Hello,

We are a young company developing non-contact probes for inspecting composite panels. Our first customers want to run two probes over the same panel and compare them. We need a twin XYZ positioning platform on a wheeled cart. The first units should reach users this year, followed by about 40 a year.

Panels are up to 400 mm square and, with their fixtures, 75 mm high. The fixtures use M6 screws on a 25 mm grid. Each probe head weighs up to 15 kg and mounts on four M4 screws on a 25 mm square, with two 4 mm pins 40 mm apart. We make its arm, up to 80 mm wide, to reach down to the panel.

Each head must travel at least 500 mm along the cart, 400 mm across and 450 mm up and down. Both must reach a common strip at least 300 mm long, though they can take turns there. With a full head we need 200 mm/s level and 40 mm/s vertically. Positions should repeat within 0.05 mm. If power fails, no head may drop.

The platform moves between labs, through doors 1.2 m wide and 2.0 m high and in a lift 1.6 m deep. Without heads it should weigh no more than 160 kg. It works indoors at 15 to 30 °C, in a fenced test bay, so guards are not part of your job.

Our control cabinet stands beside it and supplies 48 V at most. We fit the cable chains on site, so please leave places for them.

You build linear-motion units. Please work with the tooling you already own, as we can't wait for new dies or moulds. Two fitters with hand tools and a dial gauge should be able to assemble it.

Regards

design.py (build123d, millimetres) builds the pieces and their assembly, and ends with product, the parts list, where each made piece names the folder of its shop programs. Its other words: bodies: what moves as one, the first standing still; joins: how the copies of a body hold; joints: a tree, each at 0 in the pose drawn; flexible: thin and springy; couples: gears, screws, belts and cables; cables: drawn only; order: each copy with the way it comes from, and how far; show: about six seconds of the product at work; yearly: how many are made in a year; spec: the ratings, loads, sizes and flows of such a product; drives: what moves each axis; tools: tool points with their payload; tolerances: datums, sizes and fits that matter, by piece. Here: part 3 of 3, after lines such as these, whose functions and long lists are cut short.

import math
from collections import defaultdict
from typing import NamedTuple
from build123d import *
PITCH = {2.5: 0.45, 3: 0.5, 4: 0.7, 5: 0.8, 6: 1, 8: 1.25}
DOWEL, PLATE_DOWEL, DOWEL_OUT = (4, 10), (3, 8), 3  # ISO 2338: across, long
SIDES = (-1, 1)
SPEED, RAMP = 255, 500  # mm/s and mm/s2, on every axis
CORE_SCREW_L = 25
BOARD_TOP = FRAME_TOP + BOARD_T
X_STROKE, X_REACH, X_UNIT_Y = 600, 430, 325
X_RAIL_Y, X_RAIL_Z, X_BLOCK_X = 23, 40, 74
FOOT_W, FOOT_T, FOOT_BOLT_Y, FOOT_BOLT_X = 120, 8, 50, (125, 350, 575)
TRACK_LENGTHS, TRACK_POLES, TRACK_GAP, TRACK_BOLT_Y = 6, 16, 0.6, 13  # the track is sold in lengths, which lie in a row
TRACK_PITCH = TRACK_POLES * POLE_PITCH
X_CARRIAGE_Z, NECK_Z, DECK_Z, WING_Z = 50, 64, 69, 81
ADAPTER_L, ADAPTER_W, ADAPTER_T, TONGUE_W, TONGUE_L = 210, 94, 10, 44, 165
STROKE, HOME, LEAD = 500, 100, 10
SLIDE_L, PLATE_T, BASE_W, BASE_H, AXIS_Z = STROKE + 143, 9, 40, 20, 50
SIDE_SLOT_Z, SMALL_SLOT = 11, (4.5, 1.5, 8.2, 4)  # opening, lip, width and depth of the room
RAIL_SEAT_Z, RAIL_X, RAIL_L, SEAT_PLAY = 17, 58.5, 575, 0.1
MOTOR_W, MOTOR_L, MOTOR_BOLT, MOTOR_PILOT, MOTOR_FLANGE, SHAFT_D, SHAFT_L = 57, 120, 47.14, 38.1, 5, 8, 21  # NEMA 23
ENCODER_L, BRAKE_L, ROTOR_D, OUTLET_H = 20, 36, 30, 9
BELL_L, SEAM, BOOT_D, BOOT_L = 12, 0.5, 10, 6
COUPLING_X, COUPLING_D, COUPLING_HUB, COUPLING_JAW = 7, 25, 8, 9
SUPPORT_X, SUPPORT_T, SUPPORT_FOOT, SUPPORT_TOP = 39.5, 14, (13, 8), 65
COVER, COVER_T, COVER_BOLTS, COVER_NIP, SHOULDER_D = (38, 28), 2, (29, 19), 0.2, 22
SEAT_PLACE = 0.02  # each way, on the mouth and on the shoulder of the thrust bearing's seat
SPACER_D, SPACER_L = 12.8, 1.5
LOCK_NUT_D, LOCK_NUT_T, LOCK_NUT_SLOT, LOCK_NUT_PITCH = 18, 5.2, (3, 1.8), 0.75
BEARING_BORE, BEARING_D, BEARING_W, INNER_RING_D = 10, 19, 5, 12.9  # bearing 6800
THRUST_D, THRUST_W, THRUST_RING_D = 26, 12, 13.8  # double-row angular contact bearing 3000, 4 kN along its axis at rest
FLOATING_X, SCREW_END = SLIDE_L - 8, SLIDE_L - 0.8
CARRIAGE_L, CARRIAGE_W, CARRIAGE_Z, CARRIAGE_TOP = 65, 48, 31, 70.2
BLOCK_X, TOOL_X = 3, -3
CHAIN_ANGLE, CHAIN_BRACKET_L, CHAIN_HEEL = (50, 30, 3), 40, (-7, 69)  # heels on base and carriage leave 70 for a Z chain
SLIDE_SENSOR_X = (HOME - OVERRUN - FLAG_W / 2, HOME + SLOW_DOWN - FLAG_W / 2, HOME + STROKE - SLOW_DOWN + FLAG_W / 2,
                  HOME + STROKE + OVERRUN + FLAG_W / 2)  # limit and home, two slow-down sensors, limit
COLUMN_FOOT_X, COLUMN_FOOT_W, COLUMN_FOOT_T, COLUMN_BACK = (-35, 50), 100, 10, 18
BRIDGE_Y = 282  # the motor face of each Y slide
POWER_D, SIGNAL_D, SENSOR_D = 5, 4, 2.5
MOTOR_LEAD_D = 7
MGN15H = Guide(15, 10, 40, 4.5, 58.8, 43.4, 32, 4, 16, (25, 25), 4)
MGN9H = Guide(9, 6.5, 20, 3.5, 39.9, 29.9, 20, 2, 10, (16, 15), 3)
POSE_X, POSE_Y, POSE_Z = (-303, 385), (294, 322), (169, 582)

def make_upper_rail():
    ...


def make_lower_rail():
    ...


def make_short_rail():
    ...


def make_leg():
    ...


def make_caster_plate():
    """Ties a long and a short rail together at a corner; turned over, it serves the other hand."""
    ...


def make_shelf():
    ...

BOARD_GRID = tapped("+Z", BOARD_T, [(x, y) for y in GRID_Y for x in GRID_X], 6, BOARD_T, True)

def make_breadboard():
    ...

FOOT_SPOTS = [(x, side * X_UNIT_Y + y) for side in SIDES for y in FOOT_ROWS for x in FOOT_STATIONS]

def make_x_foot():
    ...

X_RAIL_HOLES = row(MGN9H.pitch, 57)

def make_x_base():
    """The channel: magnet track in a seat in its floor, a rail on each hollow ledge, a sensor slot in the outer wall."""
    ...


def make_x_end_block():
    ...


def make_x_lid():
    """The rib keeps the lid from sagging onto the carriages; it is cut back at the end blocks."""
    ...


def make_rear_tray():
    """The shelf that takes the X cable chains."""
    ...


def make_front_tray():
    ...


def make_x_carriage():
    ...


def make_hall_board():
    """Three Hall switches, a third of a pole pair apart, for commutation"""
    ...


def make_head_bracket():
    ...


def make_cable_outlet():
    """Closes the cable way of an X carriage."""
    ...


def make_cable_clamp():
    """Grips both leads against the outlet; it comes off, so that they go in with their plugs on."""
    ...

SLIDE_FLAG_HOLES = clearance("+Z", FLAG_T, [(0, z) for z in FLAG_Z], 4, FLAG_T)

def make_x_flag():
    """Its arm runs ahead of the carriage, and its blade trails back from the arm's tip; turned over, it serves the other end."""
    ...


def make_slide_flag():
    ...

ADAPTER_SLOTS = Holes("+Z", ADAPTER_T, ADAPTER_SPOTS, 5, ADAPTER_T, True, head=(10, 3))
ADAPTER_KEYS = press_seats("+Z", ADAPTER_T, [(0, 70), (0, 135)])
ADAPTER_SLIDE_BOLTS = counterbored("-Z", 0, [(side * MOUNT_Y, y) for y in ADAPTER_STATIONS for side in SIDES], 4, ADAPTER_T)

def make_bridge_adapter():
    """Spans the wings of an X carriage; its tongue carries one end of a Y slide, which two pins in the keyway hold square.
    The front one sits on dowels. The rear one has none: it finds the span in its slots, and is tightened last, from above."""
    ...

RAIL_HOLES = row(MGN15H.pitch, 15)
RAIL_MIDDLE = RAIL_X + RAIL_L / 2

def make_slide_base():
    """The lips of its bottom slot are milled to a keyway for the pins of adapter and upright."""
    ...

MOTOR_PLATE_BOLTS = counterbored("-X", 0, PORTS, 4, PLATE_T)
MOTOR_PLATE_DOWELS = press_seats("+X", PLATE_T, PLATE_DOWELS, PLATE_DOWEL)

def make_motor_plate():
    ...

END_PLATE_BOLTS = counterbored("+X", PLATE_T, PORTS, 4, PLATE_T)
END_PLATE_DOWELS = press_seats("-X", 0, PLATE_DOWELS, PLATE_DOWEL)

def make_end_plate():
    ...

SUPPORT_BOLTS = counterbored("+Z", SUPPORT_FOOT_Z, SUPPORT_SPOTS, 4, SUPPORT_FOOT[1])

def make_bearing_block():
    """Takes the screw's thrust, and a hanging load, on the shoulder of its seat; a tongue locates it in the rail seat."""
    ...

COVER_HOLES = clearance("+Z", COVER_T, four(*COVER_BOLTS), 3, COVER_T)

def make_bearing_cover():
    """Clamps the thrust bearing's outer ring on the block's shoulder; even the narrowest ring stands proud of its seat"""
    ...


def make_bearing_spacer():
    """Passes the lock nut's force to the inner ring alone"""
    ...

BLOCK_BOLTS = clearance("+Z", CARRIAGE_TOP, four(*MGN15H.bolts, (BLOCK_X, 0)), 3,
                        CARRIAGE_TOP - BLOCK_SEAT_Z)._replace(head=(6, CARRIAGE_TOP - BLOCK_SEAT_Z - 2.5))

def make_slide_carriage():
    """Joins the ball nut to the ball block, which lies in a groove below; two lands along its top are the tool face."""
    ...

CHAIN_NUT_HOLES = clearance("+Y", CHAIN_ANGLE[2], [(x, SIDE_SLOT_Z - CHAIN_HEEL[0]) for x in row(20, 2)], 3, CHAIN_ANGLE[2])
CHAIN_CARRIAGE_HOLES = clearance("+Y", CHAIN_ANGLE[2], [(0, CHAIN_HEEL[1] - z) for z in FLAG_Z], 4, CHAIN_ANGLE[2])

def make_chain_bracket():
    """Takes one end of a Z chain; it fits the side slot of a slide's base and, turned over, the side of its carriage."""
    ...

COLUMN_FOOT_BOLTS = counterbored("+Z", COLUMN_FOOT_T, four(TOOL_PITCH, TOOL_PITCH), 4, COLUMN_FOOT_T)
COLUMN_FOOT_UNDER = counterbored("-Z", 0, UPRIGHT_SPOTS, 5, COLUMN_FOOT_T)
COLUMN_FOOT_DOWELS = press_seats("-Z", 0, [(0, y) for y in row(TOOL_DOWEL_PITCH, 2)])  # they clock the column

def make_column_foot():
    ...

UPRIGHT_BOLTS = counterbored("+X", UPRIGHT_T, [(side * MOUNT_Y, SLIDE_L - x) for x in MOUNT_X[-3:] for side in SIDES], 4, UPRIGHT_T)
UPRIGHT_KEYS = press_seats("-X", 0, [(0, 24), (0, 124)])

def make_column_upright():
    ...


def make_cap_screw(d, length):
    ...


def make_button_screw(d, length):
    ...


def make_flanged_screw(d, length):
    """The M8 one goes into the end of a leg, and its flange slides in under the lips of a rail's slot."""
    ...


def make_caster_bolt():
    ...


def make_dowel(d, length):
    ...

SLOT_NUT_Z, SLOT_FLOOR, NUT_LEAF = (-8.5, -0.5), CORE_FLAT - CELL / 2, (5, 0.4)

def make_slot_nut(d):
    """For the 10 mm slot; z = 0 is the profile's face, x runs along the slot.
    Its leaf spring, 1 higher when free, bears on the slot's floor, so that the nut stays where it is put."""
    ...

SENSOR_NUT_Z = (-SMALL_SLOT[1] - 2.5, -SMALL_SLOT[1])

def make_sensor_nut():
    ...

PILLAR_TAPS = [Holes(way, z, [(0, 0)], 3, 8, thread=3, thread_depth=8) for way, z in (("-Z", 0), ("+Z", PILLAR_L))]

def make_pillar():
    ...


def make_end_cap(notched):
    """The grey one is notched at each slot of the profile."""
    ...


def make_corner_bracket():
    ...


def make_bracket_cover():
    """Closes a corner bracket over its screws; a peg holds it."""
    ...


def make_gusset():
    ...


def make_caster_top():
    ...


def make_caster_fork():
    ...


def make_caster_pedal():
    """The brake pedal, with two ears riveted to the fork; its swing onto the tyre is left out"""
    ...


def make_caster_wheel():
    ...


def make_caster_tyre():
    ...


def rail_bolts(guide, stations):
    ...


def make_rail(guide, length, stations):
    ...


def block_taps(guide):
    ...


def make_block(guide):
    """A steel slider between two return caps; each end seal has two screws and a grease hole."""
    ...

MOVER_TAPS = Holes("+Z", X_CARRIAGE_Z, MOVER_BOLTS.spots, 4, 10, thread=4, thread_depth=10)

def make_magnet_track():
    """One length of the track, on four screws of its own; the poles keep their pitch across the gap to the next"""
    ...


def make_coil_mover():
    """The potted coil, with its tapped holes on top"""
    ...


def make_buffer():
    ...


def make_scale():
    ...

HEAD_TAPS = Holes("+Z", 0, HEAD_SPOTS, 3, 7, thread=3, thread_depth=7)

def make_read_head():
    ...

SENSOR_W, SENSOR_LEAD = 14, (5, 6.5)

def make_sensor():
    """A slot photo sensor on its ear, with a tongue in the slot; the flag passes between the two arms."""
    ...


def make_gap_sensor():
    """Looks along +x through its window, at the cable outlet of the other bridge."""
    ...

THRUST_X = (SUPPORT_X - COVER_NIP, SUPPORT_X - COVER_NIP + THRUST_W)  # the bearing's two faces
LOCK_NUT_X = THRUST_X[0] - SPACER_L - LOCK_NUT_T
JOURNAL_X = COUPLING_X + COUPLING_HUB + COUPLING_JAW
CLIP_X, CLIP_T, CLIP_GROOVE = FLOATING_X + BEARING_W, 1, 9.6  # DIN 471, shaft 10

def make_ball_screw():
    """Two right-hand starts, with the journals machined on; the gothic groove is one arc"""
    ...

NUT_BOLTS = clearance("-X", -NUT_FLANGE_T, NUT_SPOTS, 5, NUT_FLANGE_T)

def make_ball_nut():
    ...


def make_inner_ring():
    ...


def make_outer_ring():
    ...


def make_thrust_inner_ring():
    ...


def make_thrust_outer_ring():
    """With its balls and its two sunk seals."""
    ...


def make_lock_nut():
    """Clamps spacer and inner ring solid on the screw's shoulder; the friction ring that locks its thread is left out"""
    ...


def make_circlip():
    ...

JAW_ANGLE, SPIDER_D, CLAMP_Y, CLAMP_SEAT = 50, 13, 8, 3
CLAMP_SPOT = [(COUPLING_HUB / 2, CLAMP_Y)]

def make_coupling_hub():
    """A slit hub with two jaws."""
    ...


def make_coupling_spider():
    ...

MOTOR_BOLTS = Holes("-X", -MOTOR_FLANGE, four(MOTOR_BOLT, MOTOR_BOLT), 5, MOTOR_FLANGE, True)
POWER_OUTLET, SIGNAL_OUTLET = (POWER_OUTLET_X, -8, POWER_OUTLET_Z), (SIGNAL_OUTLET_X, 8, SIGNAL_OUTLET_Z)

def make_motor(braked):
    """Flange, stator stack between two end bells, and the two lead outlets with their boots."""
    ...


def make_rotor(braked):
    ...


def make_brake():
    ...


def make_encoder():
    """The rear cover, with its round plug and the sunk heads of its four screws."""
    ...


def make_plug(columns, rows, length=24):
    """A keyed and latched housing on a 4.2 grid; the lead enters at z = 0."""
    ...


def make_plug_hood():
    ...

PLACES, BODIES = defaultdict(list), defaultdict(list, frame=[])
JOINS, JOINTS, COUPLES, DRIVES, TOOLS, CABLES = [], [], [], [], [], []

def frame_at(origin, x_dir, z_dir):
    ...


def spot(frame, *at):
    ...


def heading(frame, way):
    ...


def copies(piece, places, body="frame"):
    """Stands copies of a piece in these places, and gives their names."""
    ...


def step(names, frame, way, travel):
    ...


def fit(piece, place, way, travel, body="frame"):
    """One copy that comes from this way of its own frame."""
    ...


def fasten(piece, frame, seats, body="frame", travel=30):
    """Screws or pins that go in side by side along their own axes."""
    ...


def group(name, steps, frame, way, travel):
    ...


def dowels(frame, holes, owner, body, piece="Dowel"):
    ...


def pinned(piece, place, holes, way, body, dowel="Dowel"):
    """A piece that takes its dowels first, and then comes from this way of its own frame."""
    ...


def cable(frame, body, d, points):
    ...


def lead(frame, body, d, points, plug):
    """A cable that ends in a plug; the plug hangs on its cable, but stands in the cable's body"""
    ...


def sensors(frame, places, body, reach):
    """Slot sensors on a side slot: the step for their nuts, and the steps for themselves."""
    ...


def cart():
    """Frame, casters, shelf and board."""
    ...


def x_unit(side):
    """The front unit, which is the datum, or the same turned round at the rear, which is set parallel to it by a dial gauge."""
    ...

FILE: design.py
def slide(axis, place, on, moves, position, side):
    """A ball-screw slide on the body on, with its carriage at position and its sensors on this side. Gives its steps and its tool face."""
    braked, turning, kind = axis[0] == "Z", axis + " screw", axis[0]
    line, carriage, rail = place * Pos(0, 0, AXIS_Z), place * Pos(position), place * Pos(RAIL_MIDDLE, 0, RAIL_SEAT_Z)

    def ring(x):
        return line * Pos(x) * Rot(0, 90, 0)

    def bearing(name, at, way):
        return step(copies(name + " outer ring", [at], on) + copies(name + " inner ring", [at], turning), place, way, 60)

    facing = Rot(0, 0, 0 if side > 0 else 180)
    limits = [Pos(x, side * BASE_W / 2, SIDE_SLOT_Z) * facing for x in SLIDE_SENSOR_X]
    nuts, sensor_steps = sensors(place, limits, on, SLIDE_L)
    away = facing * Rot(0, 0, 180)  # a Z chain runs on the side without sensors
    chain_base = place * Pos(HOME + STROKE / 2, -side * BASE_W / 2, CHAIN_HEEL[0]) * away
    nuts["put"] += copies("Sensor nut", [chain_base * Pos(x, 0, z) * Rot(-90, 0, 0) for x, z in CHAIN_NUT_HOLES.spots] * braked, on)
    nut, end_plate = line * Pos(position - CARRIAGE_L / 2), place * Pos(SLIDE_L - PLATE_T)
    cover = line * frame_at((THRUST_X[0], 0, 0), (0, 1, 0), (-1, 0, 0))
    screw_name, nut_name = copies("Ball screw", [line], turning) + copies("Ball nut", [nut], moves)
    steps = [fit("Slide base", place, "+Z", 20, on), nuts, fit("Slide rail", rail, "+Z", 20, on),
             fasten("Cap screw M3x12", rail, rail_bolts(MGN15H, RAIL_HOLES).seats(), on),
             *group(axis + " carriage",
                    [fit("Slide carriage", carriage, "+Z", 20, moves),
                     fit("Slide ball block", carriage * Pos(BLOCK_X, 0, RAIL_SEAT_Z), "-Z", 20, moves),
                     fasten("Cap screw M3x6", carriage, BLOCK_BOLTS.seats(), moves, 50)],
                    place, "+X", SLIDE_L - position + 40),
             step([screw_name, nut_name], place, "-X", SLIDE_L + 10), fasten("Button screw M5x20", nut, NUT_BOLTS.seats(), moves),
             fit("Bearing block", place, "-X", 60, on), fasten("Cap screw M4x12", place, SUPPORT_BOLTS.seats(), on, 18),
             bearing("Thrust bearing", ring(THRUST_X[0]), "-X"), fit("Bearing cover", cover, "+Z", 45, on),
             fasten("Button screw M3x8", cover, COVER_HOLES.seats(), on)]
    hubs = [line * Pos(COUPLING_X), line * Pos(JOURNAL_X + COUPLING_HUB) * Rot(90, 0, 0) * Rot(0, 0, 180)]
    hub_names = copies("Coupling hub", hubs, turning)
    motor_name, rotor_name = copies(kind + " motor", [line], on) + copies(kind + " motor rotor", [line], turning)
    back = line * Pos(ENCODER_L - MOTOR_L)
    motor = [motor_name, rotor_name, *copies("Z motor brake", [back * Pos(BRAKE_L)] * braked, on),
             *copies(kind + " motor encoder", [back], on)]
    flag = carriage * Pos(0, side * CARRIAGE_W / 2, 0) * facing * Rot(0, 0, 180) * Rot(90, 0, 0)

    def clamp(hub):
        return fasten("Cap screw M2.5x10", hub, [Pos(*CLAMP_SPOT[0], CLAMP_SEAT)], turning)

    steps += [fit("Bearing spacer", ring(THRUST_X[0] - SPACER_L), "-Z", 45, turning), fit("Lock nut", ring(LOCK_NUT_X), "-Z", 45, turning),
              step(hub_names + copies("Coupling spider", [line * Pos(COUPLING_X + COUPLING_HUB)], turning), place, "-X", 40),
              *map(clamp, hubs),  # the motor's hub is drawn tight once its shaft is in
              *pinned("End plate", end_plate, END_PLATE_DOWELS, "+X", on, "Plate dowel"),
              fasten("Cap screw M4x16", end_plate, END_PLATE_BOLTS.seats(), on),
              bearing("Floating bearing", ring(FLOATING_X), "+X"), fit("Circlip", ring(CLIP_X), "+Z", 10, turning)]
    JOINS.extend([[steps[-1]["put"][0], screw_name, "snap"], [hub_names[0], rotor_name, "clamp"], [hub_names[1], screw_name, "clamp"]])
    steps += [*pinned("Motor plate", place, MOTOR_PLATE_DOWELS, "-X", on, "Plate dowel"),
              fasten("Cap screw M4x16", place, MOTOR_PLATE_BOLTS.seats(), on),
              step(motor, place, "-X", 30), fasten("Cap screw M4x12", line, MOTOR_BOLTS.seats(), on, MOTOR_L + 10),
              *sensor_steps, fit("Slide flag", flag, "+Y", 55, moves), fasten("Cap screw M4x8", flag, SLIDE_FLAG_HOLES.seats(), moves)]
    if braked:
        chain_carriage = carriage * Pos(0, -side * CARRIAGE_W / 2, CHAIN_HEEL[1]) * away * Rot(0, 180, 0)
        steps += [fit("Chain bracket", chain_base, "+Y", 30, on), fasten("Cap screw M3x8", chain_base, CHAIN_NUT_HOLES.seats(), on),
                  fit("Chain bracket", chain_carriage, "+Y", 30, moves),
                  fasten("Cap screw M4x12", chain_carriage, CHAIN_CARRIAGE_HOLES.seats(), moves)]

    def outlet(x):
        return (x - SENSOR_W / 2, side * (BASE_W / 2 + SENSOR_LEAD[0]), SIDE_SLOT_Z + SENSOR_LEAD[1]), "-X"

    def along(x, out):
        return (x, side * (BASE_W / 2 + out), SIDE_SLOT_Z), "-X"

    # The sensor leads run together outside the sensors, and in the slot between the two pairs.
    near, slow_near, slow_far, far = SLIDE_SENSOR_X
    trunk = [along(far - 38, 9), along(slow_far, 9), along(slow_far - 38, 3), along(slow_far - 65, -3.5), along(slow_near + 65, -3.5),
             along(slow_near + 38, 3), along(slow_near, 9), along(slow_near - 38, 9), along(near, 9), along(near - 38, 9)]
    for x, joined in ((slow_far, trunk[2]), (slow_near, trunk[-3]), (near, trunk[-1])):
        cable(place, on, SENSOR_D, [outlet(x), joined])
    steps.append(lead(place, on, SENSOR_D, [outlet(far), *trunk], "Sensor plug"))
    travel = [HOME - position, HOME + STROKE - position]
    JOINTS.append({"name": axis, "type": "slide", "on": on, "moves": moves,
                   "at": spot(carriage, BLOCK_X, 0, RAIL_SEAT_Z + MGN15H.rail_h / 2), "axis": heading(place, "+X"), "range": travel})
    JOINTS.append({"name": turning, "type": "hinge", "on": on, "moves": turning, "at": spot(line, SUPPORT_X + SUPPORT_T / 2, 0, 0),
                   "axis": heading(place, "+X")})
    COUPLES.append({"follows": turning, "drive": axis, "ratio": -360 / LEAD, "between": [screw_name, nut_name], "unit": True})
    # The peak is the 1 N m to which the drive limits its motor. At the rated load the speed is 230 level and 50 upright
    DRIVES.append({"joint": axis, "by": [motor_name, rotor_name], "rated": 188, "peak": 560, "speed": SPEED, "brake": braked})
    return steps, carriage * Pos(TOOL_X, 0, CARRIAGE_TOP)


# Motor leads beyond their outlets, in each slide's own frame: power, then encoder.
MOTOR_LEADS = {
    "Y1": ([((30, -40, 84), (1, -0.9, -0.5)), ((85, -100, 0), (0.4, -0.4, -1)), ((108, -122, -72), (0.5, -0.4, -1))],
           [((14, -32, 98), (1, -1.2, -0.3)), ((80, -112, 22), (0.3, -0.6, -1)), ((92, -140, -52), (0.3, -0.3, -1))]),
    "Y2": ([((22, 18, 90), (0.7, 1, -0.1)), ((52, 92, 20), (0.1, 0.4, -1)), ((62, 112, -72), (0.1, 0.1, -1))],
           [((8, 40, 98), (0.7, 1, -0.3)), ((34, 100, 22), (0.1, 0.4, -1)), ((40, 124, -50), (0.1, 0.2, -1))]),
    "Z1": ([((40, -4, 114), (1, 0, 0.35)), ((130, 0, 130), "+X"), ((242, 4, 104), (1, 0, -0.3))],
           [((20, 14, 104), "+X"), ((110, 12, 92), "+X"), ((182, 6, 88), "+X")]),
    "Z2": ([((40, -4, 114), (1, 0, 0.35)), ((130, 0, 130), "+X"), ((242, 4, 104), (1, 0, -0.3))],
           [((15, 12, 112), (1, 0, 0.15)), ((90, 10, 114), (1, 0, -0.1)), ((168, 6, 98), (1, 0, -0.25))]),
}


def motor_leads(axis, place, body):
    return [lead(place, body, MOTOR_LEAD_D, [((x + BOOT_L, y, AXIS_Z + z), "+X"), *points], plug)
            for (x, y, z), points, plug in zip((POWER_OUTLET, SIGNAL_OUTLET), MOTOR_LEADS[axis], ("Power plug", "Encoder plug"))]


def gantry(number):
    """A bridge with its column; the two Z carriages face each other."""
    x, hand, world = POSE_X[number - 1], SIDES[number - 1], Location()
    bridge, column, probe = f"bridge {number}", f"column {number}", f"probe {number}"
    wings = BOARD_TOP + FOOT_T + WING_Z
    # The range is the whole stroke, with the other bridge back. The controller keeps the two 260 apart, or more as the probes ask;
    # the gap sensor slows both to creep speed at 395 and stops them at 255, and the buffers meet at 240.
    JOINTS.append({"name": f"X{number}", "type": "slide", "on": "frame", "moves": bridge,
                   "at": [x, -X_UNIT_Y - X_RAIL_Y, BOARD_TOP + FOOT_T + X_RAIL_Z + MGN9H.rail_h / 2], "axis": [1, 0, 0],
                   "range": sorted([hand * X_REACH - x, hand * (X_REACH - X_STROKE) - x]),
                   "after": {f"X{3 - number}": -hand * X_REACH - POSE_X[2 - number]}})
    for unit, side in enumerate(SIDES):  # a mover under each end of the bridge, with the length of track that it stands over
        length = unit * TRACK_LENGTHS + math.ceil(TRACK_LENGTHS / 2 - side * x / TRACK_PITCH)
        DRIVES.append({"joint": f"X{number}", "by": [f"Magnet track-{length}", f"Coil mover-{number + 2 * unit}"], "rated": 44.8,
                       "peak": 179, "speed": SPEED, "brake": False})
    y_place = frame_at((x, BRIDGE_Y, wings + ADAPTER_T), (0, -1, 0), (0, 0, 1))
    y_steps, y_face = slide(f"Y{number}", y_place, bridge, column, POSE_Y[number - 1], -1)
    down = []
    for side in SIDES:
        adapter = Pos(x, side * X_UNIT_Y, wings) * Rot(0, 0, 0 if side < 0 else 180)
        bolts = ADAPTER_SLIDE_BOLTS.seats()
        y_steps += [*pinned("Bridge adapter", adapter, ADAPTER_KEYS, "-Z", bridge),
                    fasten("Cap screw M4x16", adapter, bolts[:6] if side < 0 else bolts[4:], bridge)]
        down.append(fasten("Flanged screw M4x16", adapter, ADAPTER_SLOTS.seats(), bridge))
    foot = Pos(*y_face.position) * Rot(0, 0, 0 if hand > 0 else 180)
    upright = foot * Pos(COLUMN_BACK, 0, COLUMN_FOOT_T)
    sole, plate = fit("Column foot", foot, "+Z", 20, column), fit("Column upright", upright, "+Z", 20, column)
    bracket = [sole, dowels(foot, COLUMN_FOOT_DOWELS, sole["put"][0], column), plate,
               fasten("Cap screw M5x16", foot, COLUMN_FOOT_UNDER.seats(), column), dowels(upright, UPRIGHT_KEYS, plate["put"][0], column)]
    z_place = upright * frame_at((0, 0, SLIDE_L), (0, 0, -1), (-1, 0, 0))
    z_steps, z_face = slide(f"Z{number}", z_place, column, probe, POSE_Z[number - 1], -hand)
    TOOLS.append({"on": f"Slide carriage-{2 * number}", "at": spot(z_face, 0, 0, 0), "payload_kg": 15})
    return [*group(f"bridge {number} complete", y_steps, world, "+Z", 40), *down, *motor_leads(f"Y{number}", y_place, bridge),
            *group(f"column bracket {number}", bracket, world, "+Z", 20),
            fasten("Cap screw M4x12", foot, COLUMN_FOOT_BOLTS.seats(), column), *group(f"Z slide {number}", z_steps, z_place, "+Z", 60),
            fasten("Cap screw M4x16", upright, UPRIGHT_BOLTS.seats(), column), *motor_leads(f"Z{number}", z_place, column)]


ORDER = [*cart(), *x_unit(-1), *x_unit(1), *gantry(1), *gantry(2)]


def each(piece, shape):
    return [place * shape for place in PLACES[piece]]


if __name__ == "__main__":
    assembly = Compound(children=[
        *each("Upper rail", make_upper_rail()),  # Upper rail
        *each("Lower rail", make_lower_rail()),  # Lower rail
        *each("Short rail", make_short_rail()),  # Short rail
        *each("Leg", make_leg()),  # Leg
        *each("Black end cap", make_end_cap(False)),  # Black end cap
        *each("Grey end cap", make_end_cap(True)),  # Grey end cap
        *each("Corner bracket", make_corner_bracket()),  # Corner bracket
        *each("Bracket cover", make_bracket_cover()),  # Bracket cover
        *each("Gusset", make_gusset()),  # Gusset
        *each("Caster plate", make_caster_plate()),  # Caster plate
        *each("Caster top", make_caster_top()),  # Caster top
        *each("Caster fork", make_caster_fork()),  # Caster fork
        *each("Caster pedal", make_caster_pedal()),  # Caster pedal
        *each("Caster wheel", make_caster_wheel()),  # Caster wheel
        *each("Caster tyre", make_caster_tyre()),  # Caster tyre
        *each("Shelf", make_shelf()),  # Shelf
        *each("Breadboard", make_breadboard()),  # Breadboard
        *each("X foot", make_x_foot()),  # X foot
        *each("X base", make_x_base()),  # X base
        *each("X end block", make_x_end_block()),  # X end block
        *each("X lid", make_x_lid()),  # X lid
        *each("Front tray", make_front_tray()),  # Front tray
        *each("Rear tray", make_rear_tray()),  # Rear tray
        *each("X rail", make_rail(MGN9H, len(X_RAIL_HOLES) * MGN9H.pitch, X_RAIL_HOLES)),  # X rail
        *each("X ball block", make_block(MGN9H)),  # X ball block
        *each("Magnet track", make_magnet_track()),  # Magnet track
        *each("Coil mover", make_coil_mover()),  # Coil mover
        *each("X carriage", make_x_carriage()),  # X carriage
        *each("Buffer", make_buffer()),  # Buffer
        *each("Pillar", make_pillar()),  # Pillar
        *each("Hall board", make_hall_board()),  # Hall board
        *each("Scale", make_scale()),  # Scale
        *each("Read head", make_read_head()),  # Read head
        *each("Head bracket", make_head_bracket()),  # Head bracket
        *each("Cable outlet", make_cable_outlet()),  # Cable outlet
        *each("Cable clamp", make_cable_clamp()),  # Cable clamp
        *each("X flag", make_x_flag()),  # X flag
        *each("Slot sensor", make_sensor()),  # Slot sensor
        *each("Gap sensor", make_gap_sensor()),  # Gap sensor
        *each("Bridge adapter", make_bridge_adapter()),  # Bridge adapter
        *each("Slide base", make_slide_base()),  # Slide base
        *each("Slide rail", make_rail(MGN15H, RAIL_L, RAIL_HOLES)),  # Slide rail
        *each("Slide ball block", make_block(MGN15H)),  # Slide ball block
        *each("Slide carriage", make_slide_carriage()),  # Slide carriage
        *each("Ball screw", make_ball_screw()),  # Ball screw
        *each("Ball nut", make_ball_nut()),  # Ball nut
        *each("Bearing block", make_bearing_block()),  # Bearing block
        *each("Bearing cover", make_bearing_cover()),  # Bearing cover
        *each("Thrust bearing inner ring", make_thrust_inner_ring()),  # Thrust bearing inner ring
        *each("Thrust bearing outer ring", make_thrust_outer_ring()),  # Thrust bearing outer ring
        *each("Floating bearing inner ring", make_inner_ring()),  # Floating bearing inner ring
        *each("Floating bearing outer ring", make_outer_ring()),  # Floating bearing outer ring
        *each("Bearing spacer", make_bearing_spacer()),  # Bearing spacer
        *each("Lock nut", make_lock_nut()),  # Lock nut
        *each("Coupling hub", make_coupling_hub()),  # Coupling hub
        *each("Coupling spider", make_coupling_spider()),  # Coupling spider
        *each("End plate", make_end_plate()),  # End plate
        *each("Circlip", make_circlip()),  # Circlip
        *each("Motor plate", make_motor_plate()),  # Motor plate
        *each("Y motor", make_motor(False)),  # Y motor
        *each("Y motor rotor", make_rotor(False)),  # Y motor rotor
        *each("Y motor encoder", make_encoder()),  # Y motor encoder
        *each("Z motor", make_motor(True)),  # Z motor
        *each("Z motor rotor", make_rotor(True)),  # Z motor rotor
        *each("Z motor brake", make_brake()),  # Z motor brake
        *each("Z motor encoder", make_encoder()),  # Z motor encoder
        *each("Slide flag", make_slide_flag()),  # Slide flag
        *each("Chain bracket", make_chain_bracket()),  # Chain bracket
        *each("Column foot", make_column_foot()),  # Column foot
        *each("Column upright", make_column_upright()),  # Column upright
        *each("Power plug", make_plug(3, 2)),  # Power plug
        *each("Signal plug", make_plug(4, 3)),  # Signal plug
        *each("Sensor plug", make_plug(3, 2, 20)),  # Sensor plug
        *each("Trunk plug", make_plug(3, 2, 20)),  # Trunk plug
        *each("Encoder plug", make_plug(3, 3, 20)),  # Encoder plug
        *each("Encoder plug hood", make_plug_hood()),  # Encoder plug hood
        *each("Dowel", make_dowel(*DOWEL)),  # Dowel
        *each("Plate dowel", make_dowel(*PLATE_DOWEL)),  # Plate dowel
        *each("Core screw", make_flanged_screw(8, CORE_SCREW_L)),  # Core screw
        *each("Flanged screw M3x8", make_flanged_screw(3, 8)),  # Flanged screw M3x8
        *each("Flanged screw M4x16", make_flanged_screw(4, 16)),  # Flanged screw M4x16

        *each("Caster bolt", make_caster_bolt()),  # Caster bolt
        *each("Sensor nut", make_sensor_nut()),  # Sensor nut
        *each("Slot nut M5", make_slot_nut(5)),  # Slot nut M5
        *each("Slot nut M6", make_slot_nut(6)),  # Slot nut M6
        *each("Slot nut M8", make_slot_nut(8)),  # Slot nut M8
        *each("Cap screw M2.5x10", make_cap_screw(2.5, 10)),  # Cap screw M2.5x10
        *each("Cap screw M3x6", make_cap_screw(3, 6)),  # Cap screw M3x6
        *each("Cap screw M3x8", make_cap_screw(3, 8)),  # Cap screw M3x8
        *each("Cap screw M3x10", make_cap_screw(3, 10)),  # Cap screw M3x10
        *each("Cap screw M3x12", make_cap_screw(3, 12)),  # Cap screw M3x12
        *each("Cap screw M3x16", make_cap_screw(3, 16)),  # Cap screw M3x16
        *each("Cap screw M4x8", make_cap_screw(4, 8)),  # Cap screw M4x8
        *each("Cap screw M4x12", make_cap_screw(4, 12)),  # Cap screw M4x12
        *each("Cap screw M4x16", make_cap_screw(4, 16)),  # Cap screw M4x16
        *each("Cap screw M4x25", make_cap_screw(4, 25)),  # Cap screw M4x25
        *each("Cap screw M5x16", make_cap_screw(5, 16)),  # Cap screw M5x16
        *each("Cap screw M6x16", make_cap_screw(6, 16)),  # Cap screw M6x16
        *each("Cap screw M8x16", make_cap_screw(8, 16)),  # Cap screw M8x16
        *each("Cap screw M8x20", make_cap_screw(8, 20)),  # Cap screw M8x20
        *each("Button screw M3x8", make_button_screw(3, 8)),  # Button screw M3x8
        *each("Button screw M5x10", make_button_screw(5, 10)),  # Button screw M5x10
        *each("Button screw M5x20", make_button_screw(5, 20)),  # Button screw M5x20
        *each("Button screw M6x16", make_button_screw(6, 16)),  # Button screw M6x16
        *each("Button screw M6x20", make_button_screw(6, 20)),  # Button screw M6x20
    ])


def made(folder, material, finish):
    return {"folder": folder, "material": material, "finish": finish}


def bought(name, material, finish, grams, *threads):
    return {"bought": name, "material": material, "finish": finish, "grams": grams, "threads": [t for some in threads for t in some]}


def thread(male, d, start, end, pitch=None):
    return [{"male": male, "d": d, "pitch": pitch or PITCH[d], "from": list(start), "to": list(end)}]


def tapped_in(holes):
    return [t for top, floor in zip(holes.mouths(), holes.mouths(holes.thread_depth))
            for t in thread(False, holes.thread, spot(top, 0, 0, 0), spot(floor, 0, 0, 0))]


EXTRUDED, PLATE, SHEET = "aluminium 6063-T6", "aluminium 6061-T6", "aluminium 5052-H32"
STEEL, SPRING_STRIP = "mild steel S235", "stainless spring steel 301"
CLEAR, BLACK = "anodised aluminium", "black anodised"
CASTER = "swivel caster 125 x 32, 100 kg, top plate with holes 80 x 60"
LINEAR_MOTOR = "iron-core linear motor 48 V, 44.8 N at 2.5 A, 179 N at 10 A, with magnet track 6 x 192"
X_GUIDE, SLIDE_GUIDE = "linear guide MGN9H, rail 1140 with four blocks", "linear guide MGN15H, rail 575 with one block"
BALL_SCREW = "rolled ball screw 16 x 10 C7 with flanged nut 47 long, ends machined"
THRUST_BEARING = "double-row angular contact ball bearing 3000-2RS 10 x 26 x 12, clearance C2"
COUPLING = "clamping jaw coupling 25 x 25, bores 8"
Y_MOTOR = "closed-loop stepper motor NEMA 23, 48 V 4 A, 2.8 N m, 1000-line encoder"
Z_MOTOR = "closed-loop stepper motor NEMA 23, 48 V 4 A, 1.4 N m, 1000-line encoder, 24 V 1.3 N m spring brake"
ENCODER_PLUG = "9-way keyed plug with shielded hood, 5 V"

product = {
    "name": "Twin XYZ positioning platform on a cart",
    "yearly": 40,
    "pieces": {
        "Upper rail": made("upper_rail", EXTRUDED, CLEAR),
        "Lower rail": made("lower_rail", EXTRUDED, CLEAR),
        "Short rail": made("short_rail", EXTRUDED, CLEAR),
        "Leg": made("leg", EXTRUDED, CLEAR),
        "Caster plate": made("caster_plate", STEEL, "grey paint"),
        "Shelf": made("shelf", SHEET, CLEAR),
        "X foot": made("x_foot", PLATE, BLACK),
        "X base": made("x_base", EXTRUDED, CLEAR),
        "X end block": made("x_end_block", PLATE, BLACK),
        "X lid": made("x_lid", EXTRUDED, CLEAR),
        "Front tray": made("front_tray", SHEET, "dark grey anodised"),
        "Rear tray": made("rear_tray", SHEET, "dark grey anodised"),
        "X carriage": made("x_carriage", EXTRUDED, CLEAR),
        "Hall board": made("hall_board", "FR4", "green solder mask"),
        "Head bracket": made("head_bracket", EXTRUDED, CLEAR),
        "Cable outlet": made("cable_outlet", "acetal (POM)", "black plastic"),
        "Cable clamp": made("cable_clamp", "acetal (POM)", "black plastic"),
        "X flag": made("x_flag", SPRING_STRIP, "stainless steel"),
        "Bridge adapter": made("bridge_adapter", PLATE, BLACK),
        "Slide base": made("slide_base", EXTRUDED, CLEAR),
        "Motor plate": made("motor_plate", PLATE, BLACK),
        "End plate": made("end_plate", PLATE, BLACK),
        "Bearing block": made("bearing_block", PLATE, BLACK),
        "Bearing cover": made("bearing_cover", STEEL, "blackened steel"),
        "Bearing spacer": made("bearing_spacer", "stainless steel 303", "stainless steel"),
        "Slide carriage": made("slide_carriage", PLATE, BLACK),
        "Slide flag": made("slide_flag", SPRING_STRIP, "stainless steel"),
        "Chain bracket": made("chain_bracket", EXTRUDED, CLEAR),
        "Column foot": made("column_foot", PLATE, BLACK),
        "Column upright": made("column_upright", PLATE, BLACK),
        # Every hole of the grid is tapped; only those that take a screw are listed
        "Breadboard": bought("optical breadboard 1350 x 850 x 12, M6 on a 25 grid", PLATE, BLACK, 36000,
                             tapped_in(BOARD_GRID._replace(spots=FOOT_SPOTS))),
        "Black end cap": bought("end cap for profile 45 x 90", "PA6", "black plastic", 14),
        "Grey end cap": bought("end cap for profile 45 x 90, grey", "PA6", "grey plastic", 14),
        "Corner bracket": bought("die-cast corner bracket 46 x 46 for slot 10", "aluminium A380", "black paint", 60),
        "Bracket cover": bought("cover cap for corner bracket 46 x 46", "PA6", "black plastic", 6),
        "Gusset": bought("die-cast gusset 95 x 95 for slot 10", "aluminium A380", "aluminium", 150),
        **{f"Slot nut M{d}": bought(f"slot nut M{d} with leaf spring for slot 10", "steel", "zinc steel", 13,
                                    thread(False, d, (0, 0, SLOT_NUT_Z[1]), (0, 0, SLOT_NUT_Z[0])))
           for d in (5, 6, 8)},
        "Caster top": bought(CASTER, "steel", "zinc steel", 250),
        "Caster fork": bought(CASTER, "steel", "zinc steel", 330),
        "Caster pedal": bought(CASTER, "steel", "zinc steel", 90),
        "Caster wheel": bought(CASTER, "PP", "#8fb4cf plastic", 150),
        "Caster tyre": bought(CASTER, "TPU", "#5c5e66 plastic", 170),
        "X rail": bought(X_GUIDE, "steel", "steel", 430),
        "X ball block": bought(X_GUIDE, "steel", "steel", 26, tapped_in(block_taps(MGN9H))),
        "Magnet track": bought(LINEAR_MOTOR, "steel", "nickel", 312),
        "Coil mover": bought(LINEAR_MOTOR, "steel", "black plastic", 520, tapped_in(MOVER_TAPS)),
        "Buffer": bought("polyurethane buffer 15 x 25 with M4 stud", "TPU", "black rubber", 6, thread(True, 4, (0, 0, 0), (0, 0, -8))),
        "Pillar": bought("hexagon pillar M3 x 30, tapped at both ends", "brass", "brass", 6, *map(tapped_in, PILLAR_TAPS)),
        "Scale": bought("self-adhesive magnetic scale 10 x 1040, 2 mm poles", "rubber", "black rubber", 60),
        "Read head": bought("magnetic read head 5 V, 1 micron", "zinc", "chrome", 25, tapped_in(HEAD_TAPS)),
        "Slot sensor": bought("slot photo sensor 24 V NPN, gap 5", "PC", "black plastic", 3),
        "Gap sensor": bought("laser distance sensor 24 V, range 400, two switching outputs", "PC", "black plastic", 8),
        "Sensor nut": bought("square slot nut M3", "steel", "zinc steel", 1,
                             thread(False, 3, (0, 0, SENSOR_NUT_Z[1]), (0, 0, SENSOR_NUT_Z[0]))),
        "Slide rail": bought(SLIDE_GUIDE, "steel", "steel", 610),
        "Slide ball block": bought(SLIDE_GUIDE, "steel", "steel", 92, tapped_in(block_taps(MGN15H))),
        "Ball screw": bought(BALL_SCREW, "steel", "steel", 830,
                             thread(True, BEARING_BORE, (LOCK_NUT_X - 0.5, 0, 0), (THRUST_X[0], 0, 0), LOCK_NUT_PITCH)),
        "Ball nut": bought(BALL_SCREW, "steel", "steel", 210),
        "Thrust bearing inner ring": bought(THRUST_BEARING, "steel", "steel", 7),
        "Thrust bearing outer ring": bought(THRUST_BEARING, "steel", "steel", 20),
        "Floating bearing inner ring": {"bought": "BEARING 6800"},
        "Floating bearing outer ring": {"bought": "BEARING 6800"},
        "Lock nut": bought("self-locking bearing nut M10 x 0.75, 18 x 5.2", "steel", "blackened steel", 6,
                           thread(False, BEARING_BORE, (0, 0, LOCK_NUT_T), (0, 0, 0), LOCK_NUT_PITCH)),
        "Circlip": {**bought("circlip DIN 471 10 x 1", "spring steel", "steel", 0.3), "flexible": True},
        "Coupling hub": bought(COUPLING, "aluminium", "aluminium", 12, thread(False, 2.5, (*CLAMP_SPOT[0], -0.5), (*CLAMP_SPOT[0], -9))),
        "Coupling spider": bought(COUPLING, "TPU", "#c8202a plastic", 2),
        "Y motor": bought(Y_MOTOR, "steel", "black paint", 1050),
        "Y motor rotor": bought(Y_MOTOR, "steel", "steel", 400),
        "Y motor encoder": bought(Y_MOTOR, "aluminium", "black paint", 70),
        "Z motor": bought(Z_MOTOR, "steel", "black paint", 680),
        "Z motor rotor": bought(Z_MOTOR, "steel", "steel", 260),
        "Z motor brake": bought(Z_MOTOR, "steel", "black paint", 450),
        "Z motor encoder": bought(Z_MOTOR, "aluminium", "black paint", 70),
        # Motors, coils, heads and sensors come with their leads, and the coupling with its screws; they stand apart here
        "Power plug": bought("6-way keyed plug, 13 A a contact", "PA6", "white plastic", 5),
        "Signal plug": bought("12-way keyed plug, 5 V", "PA6", "white plastic", 7),
        "Sensor plug": bought("6-way keyed plug, 24 V, black", "PA6", "black plastic", 4),
        "Trunk plug": bought("6-way keyed plug, 24 V", "PA6", "white plastic", 4),
        "Encoder plug": bought(ENCODER_PLUG, "PA6", "white plastic", 5),
        "Encoder plug hood": bought(ENCODER_PLUG, "PA6", "black plastic", 8),
        "Dowel": {"bought": f"ISO2338 {DOWEL[0]}x{DOWEL[1]}"},
        "Plate dowel": {"bought": f"ISO2338 {PLATE_DOWEL[0]}x{PLATE_DOWEL[1]}"},
        "Core screw": bought("flanged button screw M8 x 25", "steel", "zinc steel", 14, thread(True, 8, (0, 0, 0), (0, 0, -CORE_SCREW_L))),
        "Flanged screw M3x8": bought("flanged button screw M3 x 8", "steel", "zinc steel", 0.6, thread(True, 3, (0, 0, 0), (0, 0, -8))),
        "Flanged screw M4x16": bought("flanged button screw M4 x 16", "steel", "zinc steel", 2, thread(True, 4, (0, 0, 0), (0, 0, -16))),
        "Caster bolt": {"bought": "ISO4017 M8x12"},
        # Screws in the guides, drives and casters go in with medium thread locker, which is not listed as a join
        **{name: {"bought": "ISO4762 " + name.split()[-1], "finish": "zinc steel"} for name in PLACES if name.startswith("Cap screw")},
        **{name: {"bought": "ISO7380 " + name.split()[-1], "finish": "zinc steel"} for name in PLACES if name.startswith("Button screw")},
    },
    "bodies": dict(BODIES),
    "joins": JOINS,
    "joints": JOINTS,
    "couples": COUPLES,
    "drives": DRIVES,
    "tools": TOOLS,
    # Drives, supplies, controller and stop button stand in a cabinet of their own. The machine is shipped without cable chains:
    # each lead ends in a keyed plug, where a trailing cable from the cabinet meets it. No mains reaches the machine, and each rail is
    # fused in the cabinet. The machine is sold without guards: the slides run open.
    # 48 V, 30 A: the stop button brakes every axis on its ramp, and 0.6 s later its safety relay cuts this rail.
    #   four linear drives (2.5 A, 10 A peak), each to a coil mover by its power plug, three phases and earth, 0.5 mm2;
    #   without power a relay in each shorts the three phases, so that the bridge cannot coast;
    #   four stepper drives, each to a Y or Z motor by its power plug, 0.75 mm2; they are limited to 1.4 A on Y and 2.8 A on Z,
    #   which is 1 N m from either motor, and 560 N on the 10 lead.
    # 24 V, 2 A:
    #   two Z brakes (0.25 A), from their drives' brake outputs by the last two contacts of the power plug; they close on a stop;
    #   twenty-eight slot sensors (15 mA), to the controller's slow-down, home and limit inputs by the plug of each slide and X unit end;
    #   the gap sensor (40 mA), by its own plug to the slow-down and inner limit inputs of both X axes.
    # 5 V, 0.2 A from each drive:
    #   the Y and Z encoders by their encoder plugs; each X carriage's read head and Hall board by its signal plug.
    "cables": CABLES,
    "order": ORDER,
    "show": [
        {"move": {"Z1": 380, "Z2": -330, "X1": 150, "X2": -170}, "seconds": 1.5},
        {"move": {"Y1": 250, "Y2": -180, "Z2": -30}, "seconds": 1.2},
        {"move": {"X1": -120, "X2": -430}, "seconds": 1.3},
        {"move": {"Y1": -150, "Y2": 225, "Z1": 150, "Z2": -250}, "seconds": 1.6},
        {"move": {"X1": 0, "X2": 0, "Y1": 0, "Y2": 0, "Z1": 0, "Z2": 0}, "seconds": 1.7},
    ],
    # The depth of the thrust bearing's seat gives the cover its nip.
    "tolerances": {"Bearing block": {"general": "ISO 2768-mK",
                                     "datums": [[SUPPORT_X, (MGN15H.rail_w + BASE_W) / 4, BASE_H], [SUPPORT_X + THRUST_W / 2, 0, AXIS_Z]],
                                     "features": [{"at": [SUPPORT_X, (THRUST_D + BASE_W) / 4, AXIS_Z], "place": SEAT_PLACE},
                                                  {"at": [THRUST_X[1], (SHOULDER_D + THRUST_D) / 4, AXIS_Z], "place": SEAT_PLACE}]}},
    "spec": {"grams": 130000, "volts": 48},
}
